**Background**

Builders of 3 to 9 t excavators sell their machines equipped for demolition on small sites and inside buildings. We supply them with attachments, which they fit under their own couplers. They need a rotating hydraulic demolition crusher: two jaws that crack concrete, cut its reinforcing bars and hold the broken lumps.

**Goals**

- Closing force, before friction losses and over the whole travel: at least 490 kN at the inner end of the cutting edges and 100 kN at the jaw tips.
- Opening at the tips at least 350 mm; cutting edges at least 100 mm long.
- Close within 3 s and open within 2 s at full flow.
- Turn endlessly both ways, with at least 700 N m and 40 rpm.
- Hold a 100 kg lump with the tool at any angle.
- The structure lasts 250,000 full-pressure bites. Whatever wears at the edges and tips is changed on site with hand tools.

**Constraints**

- Jaw circuit: 260 bar, up to 50 l/min, G 1/2. Rotation circuit: 100 bar, up to 30 l/min, G 3/8. There is no electrical supply.
- The usual coupler fits a gap of 170 mm and grips two 45 mm pins at 230 mm centres. Other couplers must be served later without cutting or welding the tool.
- At most 365 kg, with everything up to the coupler.
- At most 800 mm wide in any jaw position.
- Concrete dust, slurry, rain and falling rubble; greased by hand.
- 150 a year, at a production cost of no more than €9,000.

The designer's answer:

**Force, time and width**

The jaw force and the closing time leave the cylinders little freedom. I take the bite in the first notch of the cutting edge, 94 mm from the pivot, so 490 kN there asks for 46 kN m on each jaw. A cylinder pinned 258 mm from the pivot has a lever of 258 mm with the jaw open and 232 mm with it shut. The shut end decides: 46 / 0.232 = 199 kN, which at 260 bar is a bore of 99 mm. Thirty degrees of swing takes 131 mm of stroke, and two such cylinders fill in 3 s only if the bore stays under 110 mm. I take 100 mm, which pushes with 204 kN. Opening in 2 s needs a rod of at least 44 mm; I take 56 mm.

The outer teeth stand 398 mm from the pivot. An opening of 350 mm needs about 26° per jaw, and the jaws' backs reach the 800 mm limit at about 39°. Thirty degrees lies between.

One cylinder across the tool, spreading two jaw tails, would save a barrel. With the same bore and lever it needs 262 mm of stroke and measures about 870 mm between pins with the jaws shut, which is too wide. Shorter tails with a bore of about 122 mm would just fit, but they load the pins half as much again and block the way of the hoses. So one cylinder hangs on each side of the body.

**Two jaws on one pin**

Two plates lapped side by side would each tilt on a single 40 mm hub, and the blades would spread. I make the left jaw one plate and the right jaw a fork, with two hub plates whose bushes are 84 mm apart, centre to centre. The left hub is trapped between them with 0.05 mm of end play a side. The blades pass with 0.3 mm between them, set by a shim behind each.

At a full bite with the jaws shut, the pin sees 504 + 27 kN across the tool and 202 kN along it, about 570 kN from each jaw. The two middle bushes offer 2 × 21 mm of length on a 90 mm pin: 151 MPa if they share it evenly. Cutting a bar loads the one next to the blades more; its pressure has to be worked out before release, and set against what greased, hardened steel bears in slow swing. A 70 mm pin would see 194 MPa.

The jaws are 40 mm wear plate of 450 HB, plasma-cut and milled. Just beyond the blade, the outer tooth's 132 kN acts on a lever of 156 mm and a section 146 mm deep: 145 MPa. The hub plates' welds are the weaker place, so their edges are bevelled by 15 mm. Under an 8 mm fillet this gives a throat of 15/√2 + 8 = 18.6 mm.

Each tooth is an investment casting in 42CrMo4. Its shoulders bear on the jaw's edge, so the bite bypasses its 25 mm pin. Blades are O1 tool steel, milled, hardened and ground.

**Cylinders**

The barrel is honed S355 tube, 125 mm outside; the mean hoop stress is 26 × 100 / 25 = 104 MPa, and 118 MPa at the bore. The base is welded on through the whole wall, at 204 kN / 4,418 mm² = 46 MPa. The rod's weakest sections are its 27 mm thread reliefs, where the 140 kN opening pull gives 245 MPa before tightening. A steel tube on each fork guards the rod and slides over the barrel.

**Oil through a turning joint**

Torque needs at least 550 cm³ of motor per turn of the tool, at 80% efficiency; speed allows at most 750 cm³. A direct motor of that size would sit on the axis, where the jaws' oil has to pass. I put a 160 cm³ orbital motor 84 mm off the axis, and drive 56 internal teeth of a slewing ring with 14. That makes 640 cm³: 255 N m × 4 × 0.8, or about 810 N m, and 47 rpm. A 100 kg lump on one open outer tooth needs 981 N × 0.2 m = 200 N m. A relief block on the motor lets the head slip when a bite twists it, which spares the gears.

A two-way swivel sits on the axis. A distributor block on its spindle feeds four DN10 hoses from inside the body. The closing hoses loop at an 80 mm radius, against a least radius of 65 mm. Ring, motor, relief block, seals, hoses and fittings are bought.

**A body that needs no boring mill**

Each side of the body needs a pivot boss, ribs, a panel and two ears at different heights. Built from plate, that is many pieces and long seams. At 300 a year, one sand-casting pattern serves both sides, and the cost aim settles it. The welded body is about 700 mm long, and boring it would take a large machine each time. Instead, turned sleeves are welded into the bosses and honed in line. The ring's seat on the flange is milled before welding, and the ring is bedded in epoxy. The head and the adapter are welded mainly from laser-cut and folded S355, which needs no tooling.

The adapter carries the two coupler pins. It is held by twelve M12 bolts and two dowels, so another coupler means another adapter.

**Putting it together and keeping it going**

The swivel goes into the welded head first, then the distributor and the ring. The body is screwed to the ring through holes in the head plate. Motor, port stems and connectors follow. The jaws are nested on the bench, slid between the cheeks and pinned; then come cylinders, hoses, teeth, covers, adapter and relief block.

On site, a tooth comes off with two circlips and a pin, and a blade with three screws. Thicker or thinner shims reset the blades' gap. Two covers open to the hoses. Eight nipples take grease, and O-rings round the thrust washers keep dust out of the pivot.

**What it meets and what it doesn't**

- Cutting force: met, 504 kN shut and 561 kN open before losses. With 10% lost it is 453 kN at the shut end.
- Tip force: met, 119 to 132 kN before losses.
- Opening: met, 402 mm at the outer teeth. Cutting edge: met, 115 mm of serrations.
- Times: met by calculation, 2.5 s to close and 1.7 s to open. The opening return flow reaches 73 l/min through 10 mm cross holes in the swivel, so the pressure loss is to be tested.
- Rotation: endless, met. I calculate 810 N m against 700, at an assumed 80% efficiency, and 47 rpm against 40, before leakage; the motor maker's curves have to confirm both.
- 100 kg lump: met in force, but missed in holding, for want of a check valve at each cylinder; creep is to be tested. Held at the tips it asks 0.4 kN m of the 47 available. With the tool on its side, the two jaws can sag together until one piston meets its stop, because they share their oil. The head has no brake, so its motor may creep too: how fast it turns under 200 N m has to be worked out from its leakage, and a brake added if it doesn't hold. The ring's load rating is to be confirmed. Only oil trapped by the excavator's valves holds the lump; the tool has no check valve of its own. A burst hose would drop it, so before release each cylinder needs a pilot-operated check valve fitted straight to its base port, which also stops the jaws sagging together. Its room, its overload relief and the loss it adds on opening have to be worked out.
- 250,000 bites: to be tested. I estimate 300,000 at the hub plates' welds. Still to be worked out are the tooth collars' welds, which lie at the jaw's 145 MPa section, and the rod's thread reliefs with their preload.
- Changing wear parts with hand tools: met.
- Supply, ports and coupler: met, with G 1/2 and G 3/8 connectors, no electrics, a 170 mm gap and 45 mm pins at 230 mm centres. Other couplers: met by the bolted adapter.
- Width: met, about 720 mm with the jaws open.
- Mass: missed. Adapter 74, head 60, body 116, jaws 88 and cylinders 75 make an estimated 413 kg, 13% over. So 48 kg must come off before release, and the valves' own weight with it: the adapter's plates, the cheeks and the flanges have to be thinned or cut out, and worked out again for the 250,000 bites and for the excavator's pushing and prying. Whether they can spare that much is still to be shown. The model has neither change yet: it still lacks the check valves, and its adapter plates, cheeks and flanges are not yet lightened.
- Dust and rubble: seals, wipers, guards and covers are there; to be tested.
- Cost: not costed, so the €9,000 isn't shown; parts and labour have to be priced at 150 a year. The single cheek pattern, the honed sleeves, the folded plate and the bought ring and motor serve it.

I also accept that both cylinders share one supply, so the jaw that touches first waits for the other.

design.py (build123d, millimetres) builds the pieces and their assembly, and ends with product, the parts list, where each made piece names the folder of its shop programs. Its other words: bodies: what moves as one, the first standing still; joins: how the copies of a body hold; joints: a tree, each at 0 in the pose drawn; flexible: thin and springy; stops: copies that meet at the end of a range; loops: pins that close a linkage; couples: gears, screws, belts and cables; cables: drawn only; order: each copy with the way it comes from, and how far; show: about six seconds of the product at work; stands: false if it is held, hung or bolted down; mounted: what a wall, door or bench holds; part_of: the larger machine; yearly: how many are made in a year; spec: the ratings, loads, sizes and flows of such a product; drives: what moves each axis; tools: tool points with their payload. Part 1 of 3:

FILE: design.py
"""Rotating hydraulic demolition crusher for excavators of 3 to 9 t, with its two-pin adapter.

The jaws point to -y and stand wide open; their pivot is upright at x = y = 0.
"""
import functools
import math

from build123d import *


AXIS_Z = 208  # the head's underside is on z = 0; at work the tool hangs on the excavator's arm
LEAD = 1  # lead-in chamfer of bores, spigots and pins
SEAL_FIT = 0.05  # comes off the shafts that run in seals
SQUEEZE, LIP_SPREAD = 0.16, 0.12  # shares of a groove's depth by which a free seal's crown, and each lip of a U-cup, stand proud
G14, G38, G12 = (13.157, 1.337), (16.662, 1.337), (20.955, 1.814)  # ISO 228 pipe threads: diameter, pitch
NIPPLE = (10, 1)
PITCHES = {5: 0.8, 6: 1, 8: 1.25, 10: 1.5, 12: 1.75}
CLEAR = {6: 6.6, 8: 9, 10: 11, 12: 13.5}
CBORE_12 = (20, 13)  # DIN 974, for M12 cap screws
JAW_BAR, TURN_BAR, JAW_FLOW, TURN_FLOW = 260, 100, 50, 30  # supply in bar and l/min

# Jaws, drawn shut: x from the line on which they meet, the pivot at the origin
OPEN = 30
JAW_T, HUB_R, HUB_BORE, HUB_GAP, HUB_BLEND = 40, 75, 100, 10, 15
LUG = (245, -82)  # the cylinder's pin
SEAT_X, SEAT_Y, JAW_BACK, JAW_END = 62, -242, 176, -442
JAW_EDGE = [(SEAT_X, SEAT_Y, 11), (SEAT_X, JAW_END), (JAW_BACK, JAW_END, 35), (JAW_BACK + 2, -385, 100), (205, -255, 200), (222, -182, 80), (298, -110, 25), (301, -60, 30), (262, -26, 40), (178, -36, 20)]
HUB_BACK = (44, 60)  # where the jaw's back leaves the hub
THROAT_X, THROAT_Y = 44, -228  # the right plate stands back from the passing blade, and leaves the other's seat open to the mill
HUB_PLATE_X, HUB_PLATE_Y, HUB_PLATE_BACK, RELIEF_X = 150, -226, -16, 78
HUB_BEVEL, HUB_BEVEL_BACK = 15, 70  # a hub plate's seam is bevelled at 45 degrees and welded full: its size, and how far it runs on along the back
RELIEF_BLEND = 60  # the lower hub plate's front edge leaves the hub on a tangent, and turns in one sweep
SHEAR_GAP, BLADE_SHIM, SHIM_EDGE = 0.3, 1, -6  # the shims behind the blades set their gap, and reset it as they wear
EASE, EASE_R = 3.5, 90  # both faces of a hub plate are milled down round the pivot
FLOOR_R, POCKET_R, BLADE_BEVEL = 4, 8, 3.5  # the hub plates' steps and the blades' pockets are round at the foot
FORK_LEAD, FORK_MOUTH = 1.5, (65, 250)  # lead-in for the left jaw's hub, and the angles between which it runs
THRUST_SINK, THRUST_R = 0.5, 76  # the left jaw is skimmed under its thrust washers
# Pilot holes, by which plates are screwed to the mill's table; those round the hub are in line, and hold the welded jaw too
CLAMP_D, HUB_CLAMP_R, HUB_CLAMP_AT, LOWER_CLAMPS = 6.5, 80, (-50, -23, 4), [(114, -100), (114, -190)]
BLADE_T, BLADE_EDGE, BLADE_HEEL, BLADE_ROOT, BLADE_END, BLADE_CORNER, BLADE_PLAY = 20, -10, 41, -94, -224, 5, 0.2
BLADE_THROAT = -82  # the edge runs on to inside the bosses' rim, so that no thin bar lodges behind it
BLADE_NOSE = ((BLADE_EDGE, -204, 10), (20, BLADE_END, 25))
SERRATIONS, SERRATION_PITCH, SERRATION_R, SERRATION_DEPTH, SERRATION_FROM, BLADE_RAKE = 7, 16.5, 10.5, 3.5, -84, 6
SUPPORT_X, POCKET_RELIEF, BLADE_SINK = -8, 12, 23
BLADE_SCREWS = [(12, -110 - 44 * k) for k in range(3)]
SERRATION_AT = [(BLADE_EDGE + SERRATION_DEPTH - SERRATION_R, SERRATION_FROM - SERRATION_PITCH * (k + 0.5)) for k in range(SERRATIONS)]

# Teeth, their collars and pins
TOOTH_Y = (-284, -398)
TOOTH_TIP, TOOTH_LAND, TOOTH_SHOULDER, TOOTH_CREASE, TOOTH_TAIL, TOOTH_TAIL_R = 2.5, 3, 66, 82, 157.5, 15  # shut, the tips stay 3.5 mm apart
TOOTH_W, TOOTH_H, TOOTH_TIP_H, TOOTH_WING_H, TOOTH_SLOT = 44, 84, 42, 44, 41.6
TOOTH_PIN_X, TOOTH_PIN_D, TOOTH_PIN_L, TOOTH_HOLE, TOOTH_CBORE = 134, 25, 82, 25.5, (35, 7)
COLLAR_T, COLLAR_W, COLLAR_TIP, COLLAR_GAP, COLLAR_R = 20, 88, 63.5, 0.8, 35
CLIPS = {25: (1.2, 23.9, 1.3, 3, 4.4, 4.2), 45: (1.75, 42.5, 1.85, 4.7, 6.7, 5.6)}  # DIN 471: thickness, groove, slot, back, lug, gap
TOOTH_CLIP_Z = TOOTH_H / 2 - TOOTH_CBORE[1] + 0.3

# Main pivot
PIN_D, PIN_L, PIN_PLAY, RUN = 90, 212, 0.2, 0.08  # clearances of the main pin and of the cylinders' pins
PRESS, CLOSE_IN = 0.06, 0.05  # a bush's bore closes in as it is pressed home
BUSH_L, MIDDLE_BUSH_L, BUSH_COLLAR, BUSH_NECK, BUSH_GROOVE = 32.5, 18.5, (106, 3.5), (99, 2), (92, 2)  # the lengths are taken under the collar
# The thrust washers are pressed on the bushes' collars, and ground to leave each jaw its end play
INNER_WASHER, OUTER_WASHER, WASHER_PRESS = (138, 3.95), (120, 3.9), 0.08
DUST_CORD, THRUST_GAP = 5, EASE + THRUST_SINK  # an O-ring round each washer keeps the dust out
CAP_D, CAP_T, CAP_HOLE, CAP_PLAY = 130, 14, 20, 0.5
CAP_SCREW_R, CAP_CLOCK, CAP_CBORE, CAP_DOWEL, CAP_DOWEL_R = 27, 13, (17.5, 10.5), (8, 20), 57.5
GREASE_D, GREASE_DEPTH, GREASE_CROSS, GREASE_Z, GREASE_GROOVE = 9, 70, 5, 42, (6, 2)
BUSH_GROOVE_Z = GREASE_Z - (1.5 * JAW_T - EASE)

# Body
BOSS_R, BOSS_Z, CHEEK_Z, RECESS_D, DRAFT = 86, 126, 66, 150, 1.5
BODY_L, BODY_HALF, RIB_W, PANEL_Z, PANEL_T, POCKET_DRAFT = 590, 116, 20, 97, 12, 4
RUN_OUT = 40  # panel and hollow are open towards the flange
EAR_Z, EAR_ROOT, EAR_THROAT, EAR_FRONT, EAR_SIDE, EAR_HALF = 90, 350, 121, 474, 202, 212
WEB, WEB_Y, ROOM_FROM = (160, 2 * CHEEK_Z, 15), 112, 120
SLEEVE_D, SLEEVE_COLLAR, SLEEVE_SEAT, SLEEVE_Z = 132, (144, 6), 96, 1.5 * JAW_T - EASE + THRUST_GAP
SLEEVE_WELD = (3, 14)  # width at root and face of the groove by which a sleeve is welded through its boss
CAP_SEAT, EAR_BLEND = BOSS_Z - CAP_T - CAP_PLAY, 4
WINDOW, WINDOW_Y = (112, 132), 494
EMBLEM, EMBLEM_Y, STRIP, STRIP_Y, EMBLEM_T = (118, 124), 320, (128, 26), 232, 3
COVER_T, COVER_FRONT, COVER_REAR, COVER_HALF = 5, 408, 584, (79, 87)
COVER_SCREWS = [(side * 71, y) for side in (-1, 1) for y in (454, 498, 542)]
RATING, RATING_Y = (114, 56, 0.8), 500
FLANGE_R, FLANGE_T, WING_H, WING_T, RING_SINK, GEAR_ROOM, DRAINS = 165, 30, 210, 23, 3, (222, 16), (150, 100)

# Cylinders: z from the body's pin towards the jaw's, the ports at +x
CYL_L, REAR_PIN_X = 477, 165
STROKE, BORE, ROD_D = 131, 100, 56
BARREL_D, BARREL_FROM, BARREL_TO = 125, 84, 362
WELD_BEVEL, WELD_LAND = 6, 1  # the base's seam is a V through the whole wall, backed by the spigot: 46 MPa at full push
EYE_D, EYE_W, NECK, BASE_FROM, BASE_EDGE = 76, 128, (64, 84), 42, 3
SPIGOT_D, PISTON_FROM, NUT_ROOM, OIL_WELL = 99.9, 100, (68, 32), (24, 52)
BASE_PORT_Z, BASE_PORT_X, ROD_PORT_Z, PORT_BOSS, PORT_SEAT_X, PORT_SEAT_D = 57, 60, 300, (28, 14), 60, 28.5
PISTON_L, PISTON_D, PISTON_BORE, GUIDE, PISTON_SEAL = 55, 99.6, 32, (15, 1.5), (84.5, 6.3)
PISTON_GUIDES, NUT_SINK = (4, 36), 10
ROD_THREAD, ROD_TAIL, ROD_STUD, ROD_RELIEF, NUT = (30, 2), 24, 34, (27, 4), (46, 30)
ROD_RING, ROD_RING_Z, ROD_RING_GROOVE, ROD_BEVEL = (27, 3), 135, (27.3, 4), (2.2, 6)
GLAND_FROM = PISTON_FROM + PISTON_L + STROKE  # the piston stops on the gland's nose
GLAND_NOSE, GLAND_THREAD, GLAND_THREAD_FROM, GLAND_RIM, GLAND_BORE = (80, 20), (105, 2), 339, 10, 56.4
GLAND_RELIEF, BARREL_RELIEF, BARREL_MOUTH = (102, 4), (105.4, 4), 102.8  # of that thread
GLAND_RING, GLAND_RING_Z, GLAND_RING_GROOVE = (93, 4), 319, (93.6, 5)
BACK_UP_T = 1.5  # a back-up ring on that O-ring's air side closes the gap to the barrel; the groove is wider by as much
GLAND_GUIDES, BUFFER, ROD_SEAL, WIPER = (291, 311), (331, 71, 6.3), (343, 71, 11), (364, 64, 5)  # grooves: from, diameter, width
WIPER_MOUTH, WIPER_H = 61.5, 8  # housing after ISO 6195 type A
GLAND_GROOVES = [*[(z, ROD_D + 2 * GUIDE[1], GUIDE[0]) for z in GLAND_GUIDES], BUFFER, ROD_SEAL, WIPER]
SPANNER_R, SPANNER_HOLE, ROD_SEAL_H = 46, (8, 7), 10
GLAND_LOCK, GLAND_LOCK_AT, FORK_LOCK, FORK_LOCK_AT = (5, 6), (90, 349), (8, 12), 30  # set screws on both threads: size and place
FORK_ROOT, FORK_DISC, FORK_D, FORK_H, FORK_SLOT, FORK_END, FORK_W, FORK_FILLET = 64, 35, 131.4, 90, 42, 42, 90, 9
FORK_HUB, FORK_RIM, FORK_DRAIN = 66, 21, (36, 10)  # the disc stands 20 mm off the gland, and a notch drains it
ROD_SHOULDER = CYL_L - FORK_ROOT - FORK_DISC
GUARD_D, GUARD_WALL, GUARD_L, GUARD_TO = 140, 4, 266, CYL_L - FORK_ROOT
GUARD_SLOT, GUARD_WINDOW, GUARD_WINDOW_R = 36, (44, 28), 9  # what falls in by the port's slot leaves by a window over the fork's disc
GUARD_SCREW_Z, GUARD_WINDOW_Z = GUARD_TO - FORK_RIM / 2, GUARD_TO - FORK_RIM - GUARD_WINDOW[1] / 2
GUARD_SCREWS, FORK_SCREWS = range(0, 360, 120), range(0, 360, 60)  # the fork suits either hand
EYE_PIN, EYE_BORE, EYE_BUSH_L, EYE_GROOVE = 45, 55, 40, (47, 3)
REAR_HEAD, JAW_HEAD, PIN_TAIL, PIN_NECK, NIPPLE_SINK = (62, 7.5), (54, 6.5), 13, (44, 3), (19, 12)
KEEPER, KEEPER_AT, KEEPER_SCREWS = (70, 25, 6), 15.5, (22, 28)  # axle holder after DIN 15058
KEEPER_PLAY, HEAD_GAP = 0.25, 1.5  # the keeper alone locates a pin; the gap under its head allows for cast and welded ears
REAR_GRIP, JAW_GRIP = 2 * EAR_Z + HEAD_GAP, FORK_H + HEAD_GAP

# Rotary head, from the body's flange back to the adapter
RING_D, RING_GAP_D, RING_H, INNER_H, RING_STEP = 396, 316, 40, 42, 8
BALL_D, BALL_PLAY = 16, 0.1
INNER_PILOT, OUTER_PILOT = RING_GAP_D + 0.1, RING_GAP_D + 0.9
RING_BOLTS, OUTER_BOLT_R, INNER_BOLT_R, ACCESS_D = 12, 182, 135, 20
INNER_Y = BODY_L + FLANGE_T - RING_SINK
OUTER_Y = INNER_Y + RING_STEP
PLATE_T, PLATE_SPIGOT = 20, 2
PLATE_Y = OUTER_Y + RING_H - PLATE_SPIGOT
SHELL_Y = PLATE_Y + PLATE_T
SHELL_L, SHELL_T, SHELL_BEND, SHELL_HALF, SHELL_TOP, SHELL_FLAT, SHELL_LEAN = 97, 8, 18, 155, 208, 83, 6
SHELL_WINDOW, SHELL_WINDOW_R, SHELL_WINDOW_Z, SHELL_HOLES = (84, 72), 12, 46, (100, 68)
PORT_PLATE, STEM_PLAY = (116, 84, 8), 0.4  # under the window: it steadies the stems and keeps slurry out
MOUNT_Y, MOUNT_T, MOUNT_HALF, MOUNT_TOP, MOUNT_CORNER = SHELL_Y + SHELL_L, 20, 185, 200, 42
MOUNT_X, MOUNT_DOWEL, MOUNT_DOWEL_HOLE, MOUNT_WASHER = 171, (10, 30), 10.2, (13, 24, 2.5)  # the washers clear the housing's 5 mm fillet
MOUNT_LIP = 12  # the flange's opening is lower than the housing
MOUNT_SCREWS = [(side * MOUNT_X, 55 * (k - 2.5)) for side in (-1, 1) for k in range(6)]
MODULE, PINION_TEETH, RING_TEETH, SHIFT, BACKLASH = 4, 14, 56, 0.3, 0.2
MOTOR_AT = MODULE * (RING_TEETH - PINION_TEETH) / 2
MOTOR_CC, MOTOR_SPIGOT, MOTOR_BOLT_X, MOTOR_FLANGE_T, MOTOR_D, MOTOR_L, MOTOR_PAD = 160, 82.55, 53.2, 13, 88, 143, 48  # SAE A flange
MOTOR_SHIM, SHIM_TONGUE = 0.8, 23
SHAFT_D, SHAFT_FROM, SHAFT_TO, KEY = 25, 15, 55, (32, 8, 7)
PINION_L, PINION_FACE, PINION_HUB, KEYWAY_TO, PINION_WASHER = 40.5, 32, 42, 15.8, (36, 5)
RELIEF, RELIEF_Z, RELIEF_SCREWS, RELIEF_PORT_X, RELIEF_VALVE = (66, 48, 56), 40, (24, 40), 21, 14
SIDE_WINDOW, SIDE_WINDOW_R = (RELIEF[0] + 5, RELIEF[2] + 5), 4  # the relief block stands out through the housing's side
GEAR_GREASE_AT, GEAR_GREASE_R, GEAR_GREASE_Z, GEAR_GREASE_D = 195, 115, 11, 5  # a nipple in the plate's rim feeds the ring's teeth

# Swivel and distributor
SWIVEL_D, SWIVEL_BORE, SWIVEL_L, SWIVEL_HALF, SWIVEL_LOW, SWIVEL_TOP, SWIVEL_PILOT = 45, 45.3, 98, 35, -45, 55, (60, 10)
SWIVEL_SCREWS = [(0, 44), (-25, -35), (25, -35)]  # from behind, so that the housing comes off for new seals with the head still on the body
SWIVEL_PORTS = ((-19, 29), (19, 59))  # opening, closing: x and z on the housing
GALLERY, ROTARY_SEAL, ROTARY_SEAL_Z, OIL_D = (57, 14), (54, 4.2), (14, 44, 74), 12
SWIVEL_GUIDE, SWIVEL_GUIDE_Z, DIRT_RING, DIRT_GROOVE, DIRT_RING_Z = (48, 10), (4, 84), (44, 3), (50, 4), (-5.5, 93.5)
SWIVEL_GROOVES = [*[(*GALLERY, z) for _, z in SWIVEL_PORTS], *[(*ROTARY_SEAL, z) for z in ROTARY_SEAL_Z], *[(*SWIVEL_GUIDE, z) for z in SWIVEL_GUIDE_Z], *[(*DIRT_GROOVE, z) for z in DIRT_RING_Z]]
SWIVEL_WASHER = (SWIVEL_BORE, 56, 1.5)
SPINDLE_COLLAR, SPINDLE_TAIL, WAY_D, WAY_AT, CROSS_D, CROSS_BACK, WAY_PAST, SHIM, END_PLAY = (58, 36), 10, 14, 10.5, 10, 2, 3, (55, 1), 0.1
SEAL_RAMP = (1, 3)  # rise and length of the seals' lead-ins, at the spindle's end and out of the circlip's groove; their edges are polished round
BLOCK, BLOCK_CORNER, BLOCK_PLAY, BLOCK_PORT, BLOCK_CROSS, BLOCK_SCREW_X = (64, 68, 84), 8, 0.5, (17, 19), (16, 22), 19
BLOCK_DOWEL, BLOCK_DOWELS = (6, 16), [(-16, 16), (16, 16)]  # carry the seals' drag, and let the block go on one way only
FACE_RING, FACE_GROOVE = (15, 2), (19, 1.5)
SPINDLE_SHOULDER = -SWIVEL_PILOT[1] - SWIVEL_WASHER[2] - END_PLAY
SPINDLE_FACE = SPINDLE_SHOULDER - SPINDLE_COLLAR[1]
SPINDLE_CLIP = SWIVEL_L + SWIVEL_WASHER[2] + SHIM[1] + END_PLAY
BLOCK_Y, WINDOW_LEAD = SHELL_Y + SPINDLE_FACE - BLOCK[2], 2
STEM_D, STEM_AF, STEM_HEX, STEM_L, STEM_STUD, STEM_NECK, STUD = 32, 27, 12, 157, 15, (18, 3), 12
BONDED, BONDED_SEAT = (21.5, 28.6, 2.5), (29, 1)
HOSE_D, HOSE_NUT, HOSE_FERRULE, COUPLING_HEX, ELBOW_H, ELBOW_OUT = 17, (22, 19), (22.5, 31), 8, 27, 28  # tight-bend wire-braid hose to ISO 18752, DN10, 350 bar, least bend radius 65
NUT_DEPTH, HOSE_STRAIGHT, ELBOW_DIP = 10, 25, 15
LOOP_R, LOOP_AT, LOOP_LEVEL, LOOP_CROSSING = 80, (12, 290), -36, {"right": -28, "left": -50}  # the closing hoses' loops between the cheeks
BOW_AT, BOW_ANGLE = (70, 348), 58  # the middle of an opening hose's S-bend

# Adapter
BOX_L, BOX_HALF, BOX_TOP, BASE_OPENING = 75, 145, 195, (262, 362)
BASE_Y = MOUNT_Y + MOUNT_T
BOX_Y = BASE_Y + MOUNT_T
DECK_Y, DECK_T, DECK_TOP, DECK_LOW = BOX_Y + BOX_L, 15, 258, -205
SIDE_X, SIDE_T = 152, 15
SIDE_OUTLINE = [(0, DECK_LOW), (110, DECK_LOW, 60), (160, -130, 60), (160, 130, 200), (135, 268, 25), (0, DECK_TOP - 4)]
SIDE_HOLE, SIDE_HOLE_AT = (84, 120, 35), (85, 0)  # saves weight
ARM_PINS, ARM_PIN_D, ARM_PIN_L, ARM_BOLT_X = ((100, 115), (100, -115)), 45, 408, 184
ARM_BOSS, ARM_BOSS_X = (65, 113), 85  # the bosses reach in to a coupler's width of 170 mm
LUG_X, LUG_T, LUG_OUTLINE = 90, 12, [(0, BOX_TOP), (152, 160, 50), (152, 70, 45), (60, 40, 25)]  # inner plates, which carry the bosses beside the coupler
ARM_PLAY, TIE_AT, TIE_D = 0.3, (72, 232), 36


def tapped(d, depth):
    """The steps of a blind coarse thread, drilled three pitches deeper."""
    return [(d, depth, PITCHES[d]), (d - PITCHES[d], depth + 3 * PITCHES[d])]


# Blind holes as steps: (diameter, depth), or (diameter, depth, pitch) for a thread
CAP_THREAD, KEEPER_THREAD, GUARD_THREAD, SPINDLE_THREAD = tapped(10, 20), tapped(8, 13), tapped(8, 15), tapped(8, 18)
PIN_GREASE_WAY = [(NIPPLE[0], 8, NIPPLE[1]), (GREASE_D, GREASE_DEPTH)]
DOWEL_SEAT, DOWEL_HOLE = [(CAP_DOWEL[0], 14), (CAP_DOWEL[0] - 0.2, 14.5)], [(CAP_DOWEL[0] + 0.2, 8)]
BLOCK_DOWEL_SEAT, BLOCK_DOWEL_HOLE = [(BLOCK_DOWEL[0], 9), (BLOCK_DOWEL[0] - 0.2, 11)], [(BLOCK_DOWEL[0] + 0.2, 9)]
FORK_LOCK_WAY = (CLEAR[8], 36)
BASE_PORT, SPOT_FACE, ROD_PORT_D = [(G38[0], 14, G38[1]), (15, BASE_PORT_X - 8)], 26, 10
GEAR_GREASE_WAY = [(NIPPLE[0], 8, NIPPLE[1]), (GREASE_D, RING_D / 2 - GEAR_GREASE_R + 3)]
STEM_PORT = [(G12[0], 15, G12[1]), (19, 20)]
SWIVEL_PORT = [BONDED_SEAT, *[(d, depth + BONDED_SEAT[1], *pitch) for d, depth, *pitch in STEM_PORT], (OIL_D, SWIVEL_TOP - 10)]
BLOCK_INLET = [FACE_GROOVE, (WAY_D, BLOCK[2] - BLOCK_CROSS[1] + 5)]
BLOCK_GALLERY = [(G14[0], 15, G14[1]), (11.8, BLOCK[0] / 2 + BLOCK_PORT[0] + 3)]
BLOCK_OUTLET, BLOCK_CBORE = [(G38[0], 14, G38[1]), (15, BLOCK_CROSS[1] + 2)], (14, 8.5)


def turned(point, degrees):
    """A point of the plane, turned about the origin."""
    c, s = math.cos(math.radians(degrees)), math.sin(math.radians(degrees))
    return (point[0] * c - point[1] * s, point[0] * s + point[1] * c)


HUB_CLAMPS = [turned((HUB_CLAMP_R, 0), angle) for angle in HUB_CLAMP_AT]
JAW_PIN = turned(LUG, OPEN)
REAR_PIN = (REAR_PIN_X, JAW_PIN[1] + math.sqrt(CYL_L**2 - (JAW_PIN[0] - REAR_PIN_X) ** 2))
EAR_HOLES = [(side * REAR_PIN[0], REAR_PIN[1]) for side in (-1, 1)]
SPLAY = math.degrees(math.asin((JAW_PIN[0] - REAR_PIN_X) / CYL_L))
LEVER, STRUT = math.hypot(*LUG), math.hypot(*REAR_PIN)


def lever_angle(length):
    """The angle at the pivot between a cylinder's two pins."""
    return math.degrees(math.acos((LEVER**2 + STRUT**2 - length**2) / (2 * LEVER * STRUT)))


CLOSE = lever_angle(CYL_L + STROKE) - lever_angle(CYL_L)
SHUT_PIN = turned(LUG, OPEN - CLOSE)
SWING = SPLAY - math.degrees(math.asin((SHUT_PIN[0] - REAR_PIN_X) / (CYL_L + STROKE)))
PUSH = JAW_BAR / 10 * math.pi / 4 * BORE**2
UP, DOWN, AHEAD, BEHIND = [0, 0, 1], [0, 0, -1], [0, -1, 0], [0, 1, 0]
ON_FLOOR, FROM_TOP = (Align.CENTER, Align.CENTER, Align.MIN), (Align.CENTER, Align.CENTER, Align.MAX)


def rounded(corners):
    """A face through corners (x, y) or (x, y, radius)."""
    with BuildSketch() as face:
        Polygon(*[corner[:2] for corner in corners], align=None)
        for x, y, *radius in corners:
            if radius:
                fillet(face.vertices().sort_by_distance((x, y, 0))[0], radius[0])
    return face.sketch


def both_sides(corners):
    """The corners of a right half, followed by their mirror images."""
    return [*corners, *[(-x, *rest) for x, *rest in reversed(corners)]]


def revolved(corners):
    """A solid of revolution about z, from corners (radius, z)."""
    with BuildPart() as solid:
        with BuildSketch(Plane.XZ):
            Polygon(*corners, align=None)
        revolve(axis=Axis.Z)
    return solid.part


def sleeve(bore, outside, length, edge=0.0, z=0.0):
    """A plain ring from z up, its edges chamfered."""
    with BuildPart() as ring:
        with BuildSketch(Plane.XY.offset(z)):
            Circle(outside / 2)
            if bore:
                Circle(bore / 2, mode=Mode.SUBTRACT)
        extrude(amount=length)
        if edge:
            chamfer(ring.edges().filter_by(GeomType.CIRCLE), edge)
    return ring.part


def drilled(steps, point=140):
    """What drills and taps take out below z = 0; the last step ends in the drill's point."""
    corners, top = [(0, 0)], 0
    for d, depth, *_ in steps:
        corners += [(d / 2, -top), (d / 2, -depth)]
        top = depth
    return revolved([*corners, (0, -top - steps[-1][0] / 2 * math.tan(math.radians(90 - point / 2)))])


def facing(origin, way):
    """The place at origin whose z points along way."""
    return Plane(origin, z_dir=way).location


def gear_outline(teeth, root, tip, thickness):
    """Involute teeth of 20 degrees, one of them on +x; thickness is taken on the pitch circle."""
    base = MODULE * teeth / 2 * math.cos(math.radians(20))
    involute = lambda r: math.tan(math.acos(base / r)) - math.acos(base / r)
    half = lambda r: math.degrees(thickness / (MODULE * teeth) + involute(MODULE * teeth / 2) - involute(max(r, base)))
    start = max(root, base)
    radii = [start + (tip - start) * (k / 5) ** 1.5 for k in range(6)]
    with BuildSketch() as wheel:
        with BuildLine():
            for k in range(teeth):
                at = lambda r, side, k=k: turned((r, 0), 360 * k / teeth + side * half(r))
                for side in (-1, 1):
                    Spline(*[at(r, side) for r in radii])
                    if root < base:
                        Line(at(root, side), at(base, side))
                ThreePointArc(at(tip, -1), at(tip, 0), at(tip, 1))
                ThreePointArc(at(root, 1), at(root, 0, k + 0.5), at(root, -1, k + 1))
        make_face()
    return wheel.sketch


# ---------------------------------------------------------------- Jaws


def jaw_outline(corners, hub=True, blend=False):
    """A plate of a jaw: its corners, with the hub or with room for the other jaw's; blend rounds the throat."""
    with BuildSketch() as plate:
        add(rounded(corners))
        if hub:
            Circle(HUB_R)
        else:
            Circle(HUB_R + HUB_GAP, mode=Mode.SUBTRACT)
        if blend:
            fillet(plate.vertices().sort_by_distance((SUPPORT_X, -HUB_R, 0))[0], HUB_BLEND)
    return plate.sketch


def left_jaw_outline():
    return jaw_outline([(SUPPORT_X, 0), (SUPPORT_X, BLADE_NOSE[0][1] - 1, BLADE_NOSE[0][2]), BLADE_NOSE[1], *JAW_EDGE, HUB_BACK], blend=True)


def right_jaw_outline():
    return jaw_outline([(THROAT_X, 0), (THROAT_X, THROAT_Y, 10), *JAW_EDGE, (86, 29.9), (60, 20)], hub=False)


def hub_plate_outline(front, blend=False):
    """front: the corners of the edge that faces the other jaw."""
    return jaw_outline([*front, (HUB_PLATE_X, HUB_PLATE_Y, 12), (HUB_PLATE_X, HUB_PLATE_BACK, 10), HUB_BACK], blend=blend)


def upper_hub_outline():
    return hub_plate_outline([(SUPPORT_X, 0), (SUPPORT_X, BLADE_NOSE[0][1] - 1, 25), (BLADE_NOSE[1][0] + 3, HUB_PLATE_Y, 50)], blend=True)


def lower_hub_outline():
    return hub_plate_outline([(0, -HUB_R), (RELIEF_X, -HUB_R, RELIEF_BLEND), (RELIEF_X, HUB_PLATE_Y, 12)])


def hub_seam():
    """The corners of a hub plate's weld, 1 mm off its walls, from the teeth's seat round to the back."""
    back = (Vector(HUB_BACK) - Vector(HUB_PLATE_X, HUB_PLATE_BACK)).normalized()
    corner = Vector(HUB_PLATE_X + 1, HUB_PLATE_BACK + (back.Y - 1) / back.X)
    return [Vector(SEAT_X, HUB_PLATE_Y - 1), Vector(HUB_PLATE_X + 1, HUB_PLATE_Y - 1), corner, corner + back * HUB_BEVEL_BACK]


def blade_root(x, play=0.0):
    """A point of the blade's slanted end, next to the hub."""
    return (x, BLADE_ROOT + (BLADE_THROAT - BLADE_ROOT) * (BLADE_HEEL - x) / (BLADE_HEEL - BLADE_EDGE) + play)


def round_ended(d, length):
    """What a bull-nose cutter takes out from z = 0 up."""
    with BuildPart() as cut:
        Cylinder(d / 2, length, align=ON_FLOOR)
        fillet(cut.edges().group_by(Axis.Z)[-1], FLOOR_R)
    return cut.part


def blade_pocket(depth, open_end):
    """The seat of a blade from z = 0 up to its floor, with reliefs in its corners."""
    front, end = BLADE_EDGE - 2, BLADE_END - (20 if open_end else BLADE_PLAY)
    with BuildPart() as pocket:
        extrude(rounded([(front, end), (BLADE_HEEL, end, POCKET_R), (*blade_root(BLADE_HEEL, BLADE_PLAY), POCKET_R), blade_root(front, BLADE_PLAY)]), amount=depth)
        fillet(pocket.edges().group_by(Axis.Z)[-1].sort_by(Axis.X)[1:], FLOOR_R)
        with Locations(pocket_reliefs()[:1 if open_end else 2]):
            add(round_ended(POCKET_RELIEF, depth))
    return pocket.part


def pocket_reliefs():
    return [(BLADE_HEEL - 3, BLADE_ROOT - 3), (BLADE_HEEL - 3, BLADE_END + 3)]


def add_jaw_holes(jaw):
    """The bore of the cylinder's bush and the holes of the tooth pins."""
    with BuildPart() as bored:
        add(jaw)
        with Locations(LUG):
            Hole(EYE_BORE / 2)
        chamfer(bored.edges(Select.LAST).filter_by(GeomType.CIRCLE).sort_by(Axis.Z)[-1], LEAD)
        with Locations([(TOOTH_PIN_X, y) for y in TOOTH_Y]):
            Hole(TOOTH_HOLE / 2)
    return bored.part


def make_left_jaw():
    with BuildPart() as jaw:
        extrude(left_jaw_outline(), amount=JAW_T / 2, both=True)
        with Locations(SERRATION_AT):
            Hole(SERRATION_R)
        add(Pos(0, 0, -JAW_T / 2) * blade_pocket(BLADE_T + BLADE_SHIM, open_end=False), mode=Mode.SUBTRACT)
        with Locations(BLADE_SCREWS):
            Hole(10 / 2)  # M10
        for face in (Plane.XY, Plane.YX):
            with Locations(face.offset(JAW_T / 2)):
                CounterBoreHole(HUB_BORE / 2, THRUST_R, THRUST_SINK, depth=JAW_T / 2)
        chamfer(jaw.edges().filter_by(GeomType.CIRCLE).filter_by(lambda e: abs(e.radius - HUB_BORE / 2) < 0.01 and abs(e.center().Z) > 1), LEAD)
    return add_jaw_holes(jaw.part)


def make_right_jaw():
    with BuildPart() as jaw:
        extrude(right_jaw_outline(), amount=JAW_T / 2, both=True)
    return add_jaw_holes(jaw.part)


def hub_plate(outline, inner):
    """A hub plate of the right jaw, its inner face on z = 0; inner is -1 if that face looks down."""
    face, (start, end), seam, bevel = -inner * EASE, FORK_MOUTH, hub_seam(), HUB_BEVEL + 1
    with BuildPart() as plate:
        extrude(outline, amount=-inner * JAW_T)
        with Locations([facing((0, 0, -inner * JAW_T / 2 + side * (1.5 * JAW_T - EASE)), (0, 0, -side)) for side in (-1, 1)]):
            add(round_ended(2 * EASE_R, JAW_T), mode=Mode.SUBTRACT)
        Hole(HUB_BORE / 2)
        chamfer(plate.edges(Select.LAST).filter_by(GeomType.CIRCLE).sort_by(Axis.Z)[0 if inner > 0 else -1], LEAD)
        with BuildSketch(Plane.XZ.rotated((0, 0, start))):
            Polygon((HUB_R - FORK_LEAD - 1, face + inner), (HUB_R + 1, face + inner), (HUB_R + 1, face - inner * (FORK_LEAD + 1)), align=None)
        revolve(axis=Axis.Z, revolution_arc=end - start, mode=Mode.SUBTRACT)
        with Locations([facing((*turned((HUB_R + 1, 0), angle), face - inner * (FORK_LEAD + 1)), (0, 0, inner)) for angle in FORK_MOUTH]):
            Cone(0, FORK_LEAD + 2, FORK_LEAD + 2, align=ON_FLOOR, mode=Mode.SUBTRACT)  # where it runs out
        for a, b in zip(seam, seam[1:]):  # the weld's bevel
            with BuildSketch(Plane(a, x_dir=(0, 0, -inner), z_dir=b - a)):
                Polygon((0, -bevel), (bevel, 0), (0, bevel), align=None)
            extrude(amount=(b - a).length, mode=Mode.SUBTRACT)
        with Locations([facing((at.X, at.Y, -inner * bevel), (0, 0, inner)) for at in (seam[0], seam[-1])]):
            Cone(0, bevel, bevel, align=ON_FLOOR, mode=Mode.SUBTRACT)  # where it runs out
        with Locations(HUB_CLAMPS):
            Hole(CLAMP_D / 2)
    return plate.part


def make_upper_hub_plate():
    with BuildPart() as plate:
        add(hub_plate(upper_hub_outline(), -1))
        add(blade_pocket(SHEAR_GAP + BLADE_T + BLADE_SHIM, open_end=True), mode=Mode.SUBTRACT)
        with Locations([(*at, JAW_T) for at in BLADE_SCREWS]):
            CounterBoreHole(CLEAR[12] / 2, CBORE_12[0] / 2, CBORE_12[1])
    return plate.part


def make_lower_hub_plate():
    """Cut back, so that offcuts fall out."""
    with BuildPart() as plate:
        add(hub_plate(lower_hub_outline(), 1))
        with Locations(LOWER_CLAMPS):
            Hole(CLAMP_D / 2)
    return plate.part


def blade_back():
    """The corners of a blade's heel, which are cut off to clear its pocket."""
    return [(BLADE_HEEL - BLADE_CORNER, BLADE_END), (BLADE_HEEL, BLADE_END + BLADE_CORNER), (BLADE_HEEL, BLADE_ROOT - BLADE_CORNER), blade_root(BLADE_HEEL - BLADE_CORNER)]


def blade_outline():
    with BuildSketch() as blade:
        add(rounded([*BLADE_NOSE, *blade_back(), blade_root(BLADE_EDGE)]))
        with Locations(SERRATION_AT):
            Circle(SERRATION_R, mode=Mode.SUBTRACT)
    return blade.sketch


def blade_seat_outline(grow=0.0):
    """A blade's edges along its pocket's walls, run out past the cutting edge; grow moves them outwards."""
    front = BLADE_EDGE - 2 * POCKET_R
    with BuildSketch() as seat:
        Polygon((front, BLADE_END), *blade_back(), blade_root(front), align=None)
        if grow:
            offset(amount=grow, kind=Kind.INTERSECTION)
    return seat.sketch


def blade_blank():
    """The shear face lies on z = 0; the crests are bevelled back from it."""
    with BuildPart() as blade:
        extrude(blade_seat_outline(), amount=BLADE_T)
        chamfer(blade.edges().group_by(Axis.Z)[-1], BLADE_BEVEL)
        extrude(blade_outline(), amount=BLADE_T, mode=Mode.INTERSECT)
        split(bisect_by=Plane((BLADE_EDGE, 0, 0), z_dir=(1, 0, -math.tan(math.radians(BLADE_RAKE)))))
    return blade.part


def make_left_blade():
    with BuildPart() as blade:
        add(blade_blank())
        with Locations(Plane.XY.reverse()):
            with Locations([(x, -y) for x, y in BLADE_SCREWS]):
                CounterSinkHole(CLEAR[10] / 2, BLADE_SINK / 2, counter_sink_angle=90)
    return blade.part


def make_right_blade():
    with BuildPart() as blade:
        add(blade_blank())
        with Locations(BLADE_SCREWS):
            Hole(12 / 2)  # M12
    return blade.part


def make_blade_shim():
    """It lies on the flat of the pocket's floor."""
    with BuildPart() as shim:
        extrude(rounded([(SHIM_EDGE, BLADE_NOSE[0][1] + 2), (BLADE_NOSE[1][0] + 8, BLADE_END), *blade_back(), blade_root(SHIM_EDGE)]), amount=BLADE_SHIM)
        extrude(blade_seat_outline(-FLOOR_R - BLADE_PLAY), amount=BLADE_SHIM, mode=Mode.INTERSECT)
        with Locations(BLADE_SCREWS):
            Hole(CLEAR[12] / 2)
    return shim.part


def collar_outline():
    half, slot, tail = COLLAR_W / 2, TOOTH_W / 2 + COLLAR_GAP, TOOTH_TAIL + COLLAR_GAP
    side = [(JAW_BACK, half, COLLAR_R), (COLLAR_TIP, half, 8), (COLLAR_TIP, slot, 2), (tail, slot, TOOTH_TAIL_R + COLLAR_GAP)]
    return rounded([*side, *[(x, -y, r) for x, y, r in reversed(side)]])


def make_tooth_collar():
    with BuildPart() as collar:
        extrude(collar_outline(), amount=COLLAR_T)
    return collar.part


def tooth_blank():
    """A wedge whose shoulders bear on the jaw's edge, and two straps that straddle the jaw."""
    tip, half, wing = TOOTH_LAND / 2, TOOTH_W / 2, TOOTH_SHOULDER / 2
    with BuildPart() as tooth:
        with BuildSketch():
            add(rounded([(TOOTH_TIP, -tip), (SEAT_X - 3, -wing), (SEAT_X, -wing), (SEAT_X, wing), (SEAT_X - 3, wing), (TOOTH_TIP, tip)]))
            add(rounded([(SEAT_X, -half), (TOOTH_TAIL, -half, TOOTH_TAIL_R), (TOOTH_TAIL, half, TOOTH_TAIL_R), (SEAT_X, half)]))
        extrude(amount=TOOTH_H / 2, both=True)
        with BuildSketch(Plane.XZ):  # the nose tapers to the jaw's thickness
            Polygon((TOOTH_TIP, -TOOTH_TIP_H / 2), (TOOTH_CREASE, -TOOTH_H / 2), (TOOTH_TAIL, -TOOTH_H / 2), (TOOTH_TAIL, TOOTH_H / 2), (TOOTH_CREASE, TOOTH_H / 2), (TOOTH_TIP, TOOTH_TIP_H / 2), align=None)
        extrude(amount=wing, both=True, mode=Mode.INTERSECT)
        with BuildSketch(Plane.YZ):  # the shoulders are lower than the ridge
            for y in (-1, 1):
                for z in (-1, 1):
                    Polygon((y * half, z * TOOTH_H), (y * half, z * (TOOTH_WING_H / 2 + 6)), (y * wing, z * TOOTH_WING_H / 2), (y * wing, z * TOOTH_H), align=None)
        extrude(amount=SEAT_X, mode=Mode.SUBTRACT)
        with Locations((SEAT_X, 0)):
            Box(TOOTH_TAIL, TOOTH_SHOULDER, TOOTH_SLOT, align=(Align.MIN, Align.CENTER, Align.CENTER), mode=Mode.SUBTRACT)
    return tooth.part


def make_tooth():
    with BuildPart() as tooth:
        add(tooth_blank())
        for face in (Plane.XY, Plane.XY.reverse()):
            with Locations(face.offset(TOOTH_H / 2) * Pos(TOOTH_PIN_X, 0)):
                CounterBoreHole(TOOTH_HOLE / 2, TOOTH_CBORE[0] / 2, TOOTH_CBORE[1], depth=TOOTH_H / 2)
    return tooth.part


def make_tooth_pin():
    _, groove, slot, *_ = CLIPS[TOOTH_PIN_D]
    with BuildPart() as pin:
        add(sleeve(0, TOOTH_PIN_D, TOOTH_PIN_L, LEAD, -TOOTH_PIN_L / 2))
        for z in (TOOTH_CLIP_Z, -TOOTH_CLIP_Z - slot):
            add(sleeve(groove, TOOTH_PIN_D + 1, slot, z=z), mode=Mode.SUBTRACT)
    return pin.part


# ---------------------------------------------------------------- Main pivot


def cap_screw_points(hand=1):
    return [turned((CAP_SCREW_R, 0), hand * CAP_CLOCK + 90 * k) for k in range(4)]


def make_main_pin():
    r = (PIN_D - PIN_PLAY) / 2
    with BuildPart() as pin:
        add(sleeve(0, 2 * r, PIN_L, 2 * LEAD, -PIN_L / 2))
        for end in (Rot(0, 0, 0), Rot(0, 180, 0)):  # threads and grease ways
            with Locations(end * Pos(0, 0, PIN_L / 2)):
                add(drilled(PIN_GREASE_WAY), mode=Mode.SUBTRACT)
                with Locations(cap_screw_points()):
                    add(drilled(CAP_THREAD), mode=Mode.SUBTRACT)
            with Locations(end * facing((0, -r, GREASE_Z), AHEAD)):
                Cylinder(GREASE_CROSS / 2, r, align=FROM_TOP, mode=Mode.SUBTRACT)
        with BuildSketch(Plane.XZ.offset(r)):  # on the side that bears no load; it leads the grease to the middle bushes
            SlotCenterToCenter(2 * GREASE_Z, GREASE_GROOVE[0], rotation=90)
        extrude(amount=-GREASE_GROOVE[1], mode=Mode.SUBTRACT)
    return pin.part


def make_pivot_cap():
    """Screwed to the pin's end, it keeps the pin in its bosses; a dowel keeps both from turning."""
    seat, spigot = BOSS_Z - CAP_T, PIN_D / 2 - PIN_PLAY  # looser than the pin, so that no bite reaches the screws
    with BuildPart() as cap:
        add(revolved([(CAP_HOLE / 2, PIN_L / 2), (spigot - LEAD, PIN_L / 2), (spigot, PIN_L / 2 + LEAD), (spigot, seat), (CAP_D / 2, seat), (CAP_D / 2, BOSS_Z - LEAD),
                      (CAP_D / 2 - LEAD, BOSS_Z), (CAP_HOLE / 2, BOSS_Z)]))
        with Locations([(*at, BOSS_Z) for at in cap_screw_points()]):
            CounterBoreHole(CLEAR[10] / 2, CAP_CBORE[0] / 2, CAP_CBORE[1], depth=BOSS_Z - PIN_L / 2)
        with Locations(facing((0, CAP_DOWEL_R, seat), (0, 0, -1))):
            add(drilled(DOWEL_HOLE), mode=Mode.SUBTRACT)
    return cap.part


def collared_bush(length):
    """Hardened steel; its collar stands on z = 0, and stops it on the hub."""
    bore, r, neck, collar, top, edge = (PIN_D + CLOSE_IN) / 2, (HUB_BORE + PRESS) / 2, BUSH_NECK[0] / 2, (BUSH_COLLAR[0] + WASHER_PRESS) / 2, BUSH_COLLAR[1], LEAD / 2
    return revolved([(bore + edge, -length), (r - edge, -length), (r, edge - length), (r, -BUSH_NECK[1]), (neck, -BUSH_NECK[1]), (neck, 0), (collar, 0), (collar, top - edge), (collar - edge, top),
                     (bore + edge, top), (bore, top - edge), (bore, edge - length)])


def make_main_bush():
    """One in each hub plate; a full bite presses the upper one with 140 MPa."""
    with BuildPart() as bush:
        add(collared_bush(BUSH_L))
        add(sleeve(0, *BUSH_GROOVE, z=BUSH_GROOVE_Z - BUSH_GROOVE[1] / 2), mode=Mode.SUBTRACT)  # for grease
    return bush.part


def make_middle_bush():
    """Two in the left jaw, with a gap for grease between them."""
    return collared_bush(MIDDLE_BUSH_L)


def thrust_washer(d, thickness):
    """Its running face is on top, with a lead-in round it."""
    bore, r = BUSH_COLLAR[0] / 2, d / 2
    return revolved([(bore, 0), (r, 0), (r, thickness - LEAD), (r - LEAD, thickness), (bore, thickness)])


def make_inner_washer():
    return thrust_washer(*INNER_WASHER)


def make_outer_washer():
    return thrust_washer(*OUTER_WASHER)


# ---------------------------------------------------------------- Body

def body_half_width(y):
    return BOSS_R + (BODY_HALF - BOSS_R) * y / BODY_L


def cheek_strip(inset, front, rear, radius=None):
    """The cheek's plan between two stations, set in from its sides."""
    return rounded(both_sides([(body_half_width(front) - inset, front, *([radius] if radius else [])), (body_half_width(rear) - inset, rear)]))


def cheek_outline():
    x, y = turned((BOSS_R, 0), -math.degrees(math.atan2(BODY_HALF - BOSS_R, BODY_L)))
    with BuildSketch() as cheek:
        with BuildLine():
            ThreePointArc((-x, y), (0, -BOSS_R), (x, y))
            Polyline((x, y), (x + (BODY_L - y) * -y / x, BODY_L), (-x - (BODY_L - y) * -y / x, BODY_L), (-x, y))
        make_face()
    return cheek.sketch


def ears_outline():
    return rounded(both_sides([(body_half_width(EAR_ROOT) - 6, EAR_ROOT), (EAR_THROAT, EAR_FRONT, 60), (EAR_SIDE, EAR_FRONT + 3, 22), (EAR_HALF, BODY_L)]))


def panel_outline():
    """The sunk panel between the ribs."""
    with BuildSketch() as panel:
        add(cheek_strip(RIB_W + 1, 0, BODY_L + RUN_OUT))
        Circle(BOSS_R - 2, mode=Mode.SUBTRACT)
        fillet(panel.vertices().group_by(Axis.Y)[0], 10)
    return panel.sketch


@functools.cache
def cheek_pattern():
    """A cheek's outside: boss, ribs, sunk panel and both ears."""
    with BuildPart() as cheek:
        extrude(Pos(0, 0, CHEEK_Z) * cheek_outline(), amount=BOSS_Z - CHEEK_Z, taper=DRAFT)
        extrude(Pos(0, 0, BOSS_Z) * panel_outline(), amount=PANEL_Z - BOSS_Z, taper=POCKET_DRAFT, mode=Mode.SUBTRACT)
        ahead = lambda e: e.center().Y < BODY_L - 5
        fillet(cheek.edges().filter_by_position(Axis.Z, PANEL_Z - 0.1, PANEL_Z + 0.1).filter_by(ahead), 5)
        fillet(cheek.edges().group_by(Axis.Z)[-1].filter_by(ahead), 3)
        with BuildPart() as ears:
            extrude(Pos(0, 0, CHEEK_Z) * ears_outline(), amount=EAR_Z - CHEEK_Z, taper=DRAFT)
            fillet(ears.edges().group_by(Axis.Z)[-1].filter_by(lambda e: ahead(e) and abs(e.center().X) > 1), 3)
        fillet(cheek.edges().filter_by_position(Axis.Z, EAR_Z - 3, EAR_Z + 0.1).filter_by(lambda e: ahead(e) and e.center().Y > EAR_ROOT and abs(abs(e.center().X) - body_half_width(e.center().Y)) < 1 and e.length > 100), EAR_BLEND)
        for size, y in ((EMBLEM, EMBLEM_Y), (STRIP, STRIP_Y)):
            with BuildSketch(Plane.XY.offset(PANEL_Z)):
                with Locations((0, y)):
                    RectangleRounded(*size, 5)
            extrude(amount=EMBLEM_T, taper=20)
            fillet(cheek.edges(Select.LAST).group_by(Axis.Z)[0], 2)
        with BuildSketch(Plane.XY.offset(BOSS_Z)):
            Circle(RECESS_D / 2)
        extrude(amount=SLEEVE_SEAT - BOSS_Z, taper=DRAFT, mode=Mode.SUBTRACT)
        fillet(cheek.edges(Select.LAST).group_by(Axis.Z)[0], 2)
    return cheek.part


@functools.cache
def cheek_room():
    """What the core takes out of a cheek: the hollow under the panel and the service window."""
    with BuildPart() as room:
        extrude(Pos(0, 0, CHEEK_Z) * cheek_strip(RIB_W + 1, ROOM_FROM, BODY_L + RUN_OUT, 14), amount=PANEL_Z - PANEL_T - CHEEK_Z, taper=POCKET_DRAFT)
        fillet(room.edges().group_by(Axis.Z)[-1], 5)
        with BuildSketch(Plane.XY.offset(CHEEK_Z)):
            with Locations((0, WINDOW_Y)):
                RectangleRounded(*WINDOW, 16)
        extrude(amount=PANEL_Z - CHEEK_Z, taper=DRAFT)
    return room.part


def boss_room():
    """What a second core takes out of the boss: room for the sleeve, and the groove of its weld."""
    root, face = [SLEEVE_D / 2 + width for width in SLEEVE_WELD]
    return revolved([(0, CHEEK_Z), (face, CHEEK_Z), (root, SLEEVE_SEAT), (0, SLEEVE_SEAT)])

def keeper_points(at, towards):
    """The two screws of the keeper beside the pin at `at`, which lies in the direction `towards` from it."""
    return [tuple(a + b for a, b in zip(at, turned((KEEPER_SCREWS[1], side * KEEPER_SCREWS[0]), towards))) for side in (-1, 1)]


def make_upper_cheek():
    with BuildPart() as cheek:
        add(cheek_pattern())
        add(cheek_room(), mode=Mode.SUBTRACT)
        add(boss_room(), mode=Mode.SUBTRACT)
        with Locations([(*at, EAR_Z) for at in EAR_HOLES]):
            CounterSinkHole(EYE_PIN / 2, EYE_PIN / 2 + LEAD, counter_sink_angle=90)
        with Locations(COVER_SCREWS):
            Hole(8 / 2)  # M8
    return cheek.part


def make_lower_cheek():
    """The same casting, tapped for the keepers."""
    with BuildPart() as cheek:
        add(make_upper_cheek())
        with Locations([(*at, EAR_Z) for pin in EAR_HOLES for at in keeper_points(pin, 90)]):
            add(drilled(KEEPER_THREAD), mode=Mode.SUBTRACT)
    return cheek.part


def make_body_web():
    """Ties the cheeks together behind the jaws, and keeps rubble off the hoses."""
    with BuildPart() as web:
        Box(*WEB, align=ON_FLOOR)
    return web.part


def make_pivot_sleeve():
    """The weld fills the boss's groove through its whole 30 mm, backed by the collar and level with the pin's seat: 32 MPa at a full bite."""
    bore, r, collar, shoulder = PIN_D / 2, SLEEVE_D / 2, SLEEVE_COLLAR[0] / 2, SLEEVE_SEAT + SLEEVE_COLLAR[1]
    with BuildPart() as liner:
        add(revolved([(bore + LEAD, SLEEVE_Z), (r - FORK_LEAD, SLEEVE_Z), (r, SLEEVE_Z + FORK_LEAD), (r, SLEEVE_SEAT), (collar, SLEEVE_SEAT), (collar, shoulder), (r, shoulder), (r, CAP_SEAT),
                      (bore + LEAD, CAP_SEAT), (bore, CAP_SEAT - LEAD), (bore, SLEEVE_Z + LEAD)]))
        with Locations((0, CAP_DOWEL_R, CAP_SEAT)):
            add(drilled(DOWEL_SEAT), mode=Mode.SUBTRACT)
    return liner.part


def flange_outline():
    with BuildSketch() as flange:
        Circle(FLANGE_R)
        RectangleRounded(2 * EAR_HALF + 4, WING_H, 6)
        fillet(flange.vertices().filter_by(lambda v: abs(math.hypot(v.X, v.Y) - FLANGE_R) < 0.01), 30)
    return flange.sketch


def block_outline(play=0.0):
    with BuildSketch() as section:
        RectangleRounded(BLOCK[0] + 2 * play, BLOCK[1] + 2 * play, BLOCK_CORNER + play)
    return section.sketch


def make_body_flange():
    """The welded body is too long for the mill, so the ring's seat is cut first and the ring is bedded on it in epoxy"""
    with BuildPart() as flange:
        extrude(flange_outline(), amount=FLANGE_T)
        add(sleeve(2 * FLANGE_R, 4 * FLANGE_R, FLANGE_T, z=WING_T), mode=Mode.SUBTRACT)  # the wings pass the ring's bolts
        with Locations((0, 0, FLANGE_T)):
            Hole(INNER_PILOT / 2, RING_SINK)  # pilot of the inner ring
            Hole(GEAR_ROOM[0] / 2, GEAR_ROOM[1])
        extrude(block_outline(BLOCK_PLAY), amount=FLANGE_T, mode=Mode.SUBTRACT)  # drives the distributor
        chamfer(flange.edges(Select.LAST).group_by(Axis.Z)[-1], WINDOW_LEAD)
        with PolarLocations(INNER_BOLT_R, RING_BOLTS):
            Hole(12 / 2)  # M12
        with GridLocations(*DRAINS, 2, 2):  # let leak oil out of the gear's room
            Hole(CLAMP_D / 2)
    return flange.part


def cover_outline():
    return rounded(both_sides([(COVER_HALF[0], COVER_FRONT, 16), (COVER_HALF[1], COVER_REAR, 6)]))


def make_service_cover():
    with BuildPart() as cover:
        extrude(cover_outline(), amount=COVER_T)
        with Locations(COVER_SCREWS):
            Hole(CLEAR[8] / 2)
    return cover.part


def make_rating_plate():
    with BuildPart() as plate:
        with BuildSketch():
            RectangleRounded(*RATING[:2], 4)
        extrude(amount=RATING[2])
    return plate.part


# ---------------------------------------------------------------- Cylinders


def base_blank():
    with BuildPart() as base:
        add(revolved([(0, BASE_FROM), (BARREL_D / 2 - BASE_EDGE, BASE_FROM), (BARREL_D / 2, BASE_FROM + BASE_EDGE), (BARREL_D / 2, BARREL_FROM - WELD_BEVEL), (BORE / 2 + WELD_LAND, BARREL_FROM),
                      (SPIGOT_D / 2, BARREL_FROM), (SPIGOT_D / 2, PISTON_FROM - LEAD), (SPIGOT_D / 2 - LEAD, PISTON_FROM), (0, PISTON_FROM)]))
        Box(*NECK, BASE_FROM, align=ON_FLOOR)
        fillet(base.edges().filter_by(GeomType.LINE).filter_by(Axis.Z).filter_by_position(Axis.Z, 0, BASE_FROM), 10)
        fillet(base.faces().filter_by(Plane.XY).sort_by(Axis.Z)[1].inner_wires()[0].edges(), 3)
        Cylinder(EYE_D / 2, EYE_W, rotation=(90, 0, 0))
        with Locations((0, 0, PISTON_FROM)):
            CounterBoreHole(OIL_WELL[0] / 2, NUT_ROOM[0] / 2, NUT_ROOM[1], depth=OIL_WELL[1])
    return base.part


def make_cylinder_base():
    with BuildPart() as base:
        add(base_blank())
        Cylinder(EYE_BORE / 2, EYE_W, rotation=(90, 0, 0), mode=Mode.SUBTRACT)
        chamfer(base.edges(Select.LAST).filter_by(GeomType.CIRCLE), LEAD)
        with Locations(facing((BASE_PORT_X, 0, BASE_PORT_Z), (1, 0, 0))):
            Cylinder(SPOT_FACE / 2, BARREL_D, align=ON_FLOOR, mode=Mode.SUBTRACT)
            add(drilled(BASE_PORT), mode=Mode.SUBTRACT)
    return base.part


def make_barrel():
    r, bore, thread, run_out = BARREL_D / 2, BORE / 2, GLAND_THREAD[0] / 2, GLAND_THREAD_FROM - BARREL_RELIEF[1]
    with BuildPart() as barrel:
        add(revolved([(bore, BARREL_FROM), (bore + WELD_LAND, BARREL_FROM), (r, BARREL_FROM + WELD_BEVEL), (r, BARREL_TO), (thread, BARREL_TO), (thread, run_out),
                      (BARREL_MOUTH / 2, run_out), (bore, run_out - 4)]))
        add(sleeve(0, *BARREL_RELIEF, z=run_out), mode=Mode.SUBTRACT)
        with Locations(facing((PORT_SEAT_X, 0, ROD_PORT_Z), (1, 0, 0))):
            Cylinder(PORT_SEAT_D / 2, r, align=ON_FLOOR, mode=Mode.SUBTRACT)
            Hole(ROD_PORT_D / 2, r - bore + 2)
        with Locations(radial(r, *GLAND_LOCK_AT)):
            Hole(GLAND_LOCK[0] / 2, r - bore)  # M5
    return barrel.part


def make_port_boss():
    return sleeve(G38[0], *PORT_BOSS)  # G 3/8


def make_rod():
    r, seat, thread = (ROD_D - SEAL_FIT) / 2, (PISTON_BORE - SEAL_FIT) / 2, ROD_THREAD[0] / 2
    tail, nut, shoulder, end, (relief, wide) = PISTON_FROM - ROD_TAIL, PISTON_FROM + NUT_SINK, PISTON_FROM + PISTON_L, ROD_SHOULDER + ROD_STUD, ROD_RELIEF
    with BuildPart() as rod:
        add(revolved([(0, tail), (thread - 1.5, tail), (thread, tail + 1.5), (thread, nut + wide), (seat, nut + wide + 3), (seat, shoulder), (r - ROD_BEVEL[0], shoulder), (r, shoulder + ROD_BEVEL[1]),
                      (r, ROD_SHOULDER - LEAD), (r - LEAD, ROD_SHOULDER), (thread, ROD_SHOULDER), (thread, end - 1.5), (thread - 1.5, end), (0, end)]))
        for z in (nut, ROD_SHOULDER):  # thread reliefs
            add(sleeve(relief, ROD_THREAD[0] + 1, wide, z=z), mode=Mode.SUBTRACT)
        add(sleeve(ROD_RING_GROOVE[0], ROD_D, ROD_RING_GROOVE[1], z=ROD_RING_Z - ROD_RING_GROOVE[1] / 2), mode=Mode.SUBTRACT)
    return rod.part


def make_piston():
    with BuildPart() as piston:
        add(sleeve(PISTON_BORE, PISTON_D, PISTON_L, LEAD))
        add(sleeve(0, NUT_ROOM[0], NUT_SINK), mode=Mode.SUBTRACT)
        for z in PISTON_GUIDES:
            add(sleeve(BORE - 2 * GUIDE[1], BORE, GUIDE[0], z=z), mode=Mode.SUBTRACT)
        add(sleeve(PISTON_SEAL[0], BORE, PISTON_SEAL[1], z=(PISTON_L - PISTON_SEAL[1]) / 2), mode=Mode.SUBTRACT)
    return piston.part


def make_gland():
    bore, land, thread, rim = GLAND_BORE / 2, BORE / 2 - 0.03, GLAND_THREAD[0] / 2, BARREL_D / 2
    nose, end = GLAND_FROM + GLAND_NOSE[1], BARREL_TO + GLAND_RIM
    with BuildPart() as gland:
        add(revolved([(bore, GLAND_FROM), (GLAND_NOSE[0] / 2, GLAND_FROM), (GLAND_NOSE[0] / 2, nose), (land - 1, nose), (land, nose + 3), (land, GLAND_THREAD_FROM), (thread - 1.5, GLAND_THREAD_FROM),
                      (thread, GLAND_THREAD_FROM + 1.5), (thread, BARREL_TO), (rim, BARREL_TO), (rim, end - LEAD), (rim - LEAD, end), (bore, end)]))
        add(sleeve(GLAND_RELIEF[0], BARREL_D, GLAND_RELIEF[1], z=BARREL_TO - GLAND_RELIEF[1]), mode=Mode.SUBTRACT)
        add(sleeve(GLAND_RING_GROOVE[0], BORE, GLAND_RING_GROOVE[1] + BACK_UP_T, z=GLAND_RING_Z - GLAND_RING_GROOVE[1] / 2), mode=Mode.SUBTRACT)
        for z, d, wide in GLAND_GROOVES:
            add(sleeve(0, d, wide, z=z), mode=Mode.SUBTRACT)
        with Locations((0, 0, end)):
            Hole(WIPER_MOUTH / 2, end - WIPER[0])
            with PolarLocations(SPANNER_R, 4):  # for a face spanner
                add(drilled([SPANNER_HOLE]), mode=Mode.SUBTRACT)
    return gland.part


def fork_drain():
    """The room of the notch in the disc's underside."""
    with BuildPart() as notch:
        with BuildSketch(Plane.XY.offset(-FORK_ROOT)):
            with Locations((0, FORK_DRAIN[1] - FORK_D / 2)):
                RectangleRounded(FORK_DRAIN[0], FORK_D, 4, align=(Align.CENTER, Align.MAX))
        extrude(amount=-FORK_RIM)
    return notch.part


def fork_blank():
    """The pin lies along y through the origin, the rod comes from -z."""
    corner = FORK_END * math.tan(math.radians(22.5))
    with BuildPart() as fork:
        with BuildSketch(Plane.XZ):
            Polygon(*both_sides([(FORK_W / 2, -FORK_ROOT), (FORK_END, corner), (corner, FORK_END)]), align=None)
        extrude(amount=FORK_D / 2, both=True)
        with BuildSketch(Plane.YZ):
            add(rounded(both_sides([(FORK_D, -FORK_ROOT - 1), (FORK_D, -FORK_ROOT), (FORK_H / 2, -FORK_ROOT, FORK_FILLET), (FORK_H / 2, FORK_END), (FORK_SLOT / 2, FORK_END), (FORK_SLOT / 2, -FORK_ROOT, 2)])))
        extrude(amount=FORK_D / 2, both=True, mode=Mode.INTERSECT)
        Cylinder(FORK_D / 2, 4 * FORK_ROOT, mode=Mode.INTERSECT)
        add(sleeve(0, FORK_D, FORK_RIM, z=-FORK_ROOT - FORK_RIM))
        add(sleeve(0, FORK_HUB, FORK_DISC, z=-FORK_ROOT - FORK_DISC))
        fillet(fork.faces().filter_by(Plane.XY).sort_by(Axis.Z)[1].inner_wires()[0].edges(), 3)
        add(fork_drain(), mode=Mode.SUBTRACT)
    return fork.part


def make_fork():
    with BuildPart() as fork:
        add(fork_blank())
        Cylinder(EYE_PIN / 2, FORK_H, rotation=(90, 0, 0), mode=Mode.SUBTRACT)
        chamfer(fork.edges(Select.LAST).filter_by(GeomType.CIRCLE).sort_by(Axis.Y)[-1], LEAD)
        add(sleeve(0, ROD_THREAD[0], FORK_DISC, z=-FORK_ROOT - FORK_DISC), mode=Mode.SUBTRACT)  # M30 x 2
        with Locations(radial(FORK_D / 2, FORK_LOCK_AT, GUARD_SCREW_Z - CYL_L)):
            add(drilled([FORK_LOCK_WAY]), mode=Mode.SUBTRACT)
            Hole(FORK_LOCK[0] / 2, FORK_D / 2)  # M8
        with Locations([facing((x, -FORK_H / 2, z), (0, -1, 0)) for x, z in keeper_points((0, 0), -90)]):
            add(drilled(KEEPER_THREAD), mode=Mode.SUBTRACT)
        with Locations([radial(FORK_D / 2, angle, GUARD_SCREW_Z - CYL_L) for angle in FORK_SCREWS]):
            add(drilled(GUARD_THREAD), mode=Mode.SUBTRACT)
    return fork.part
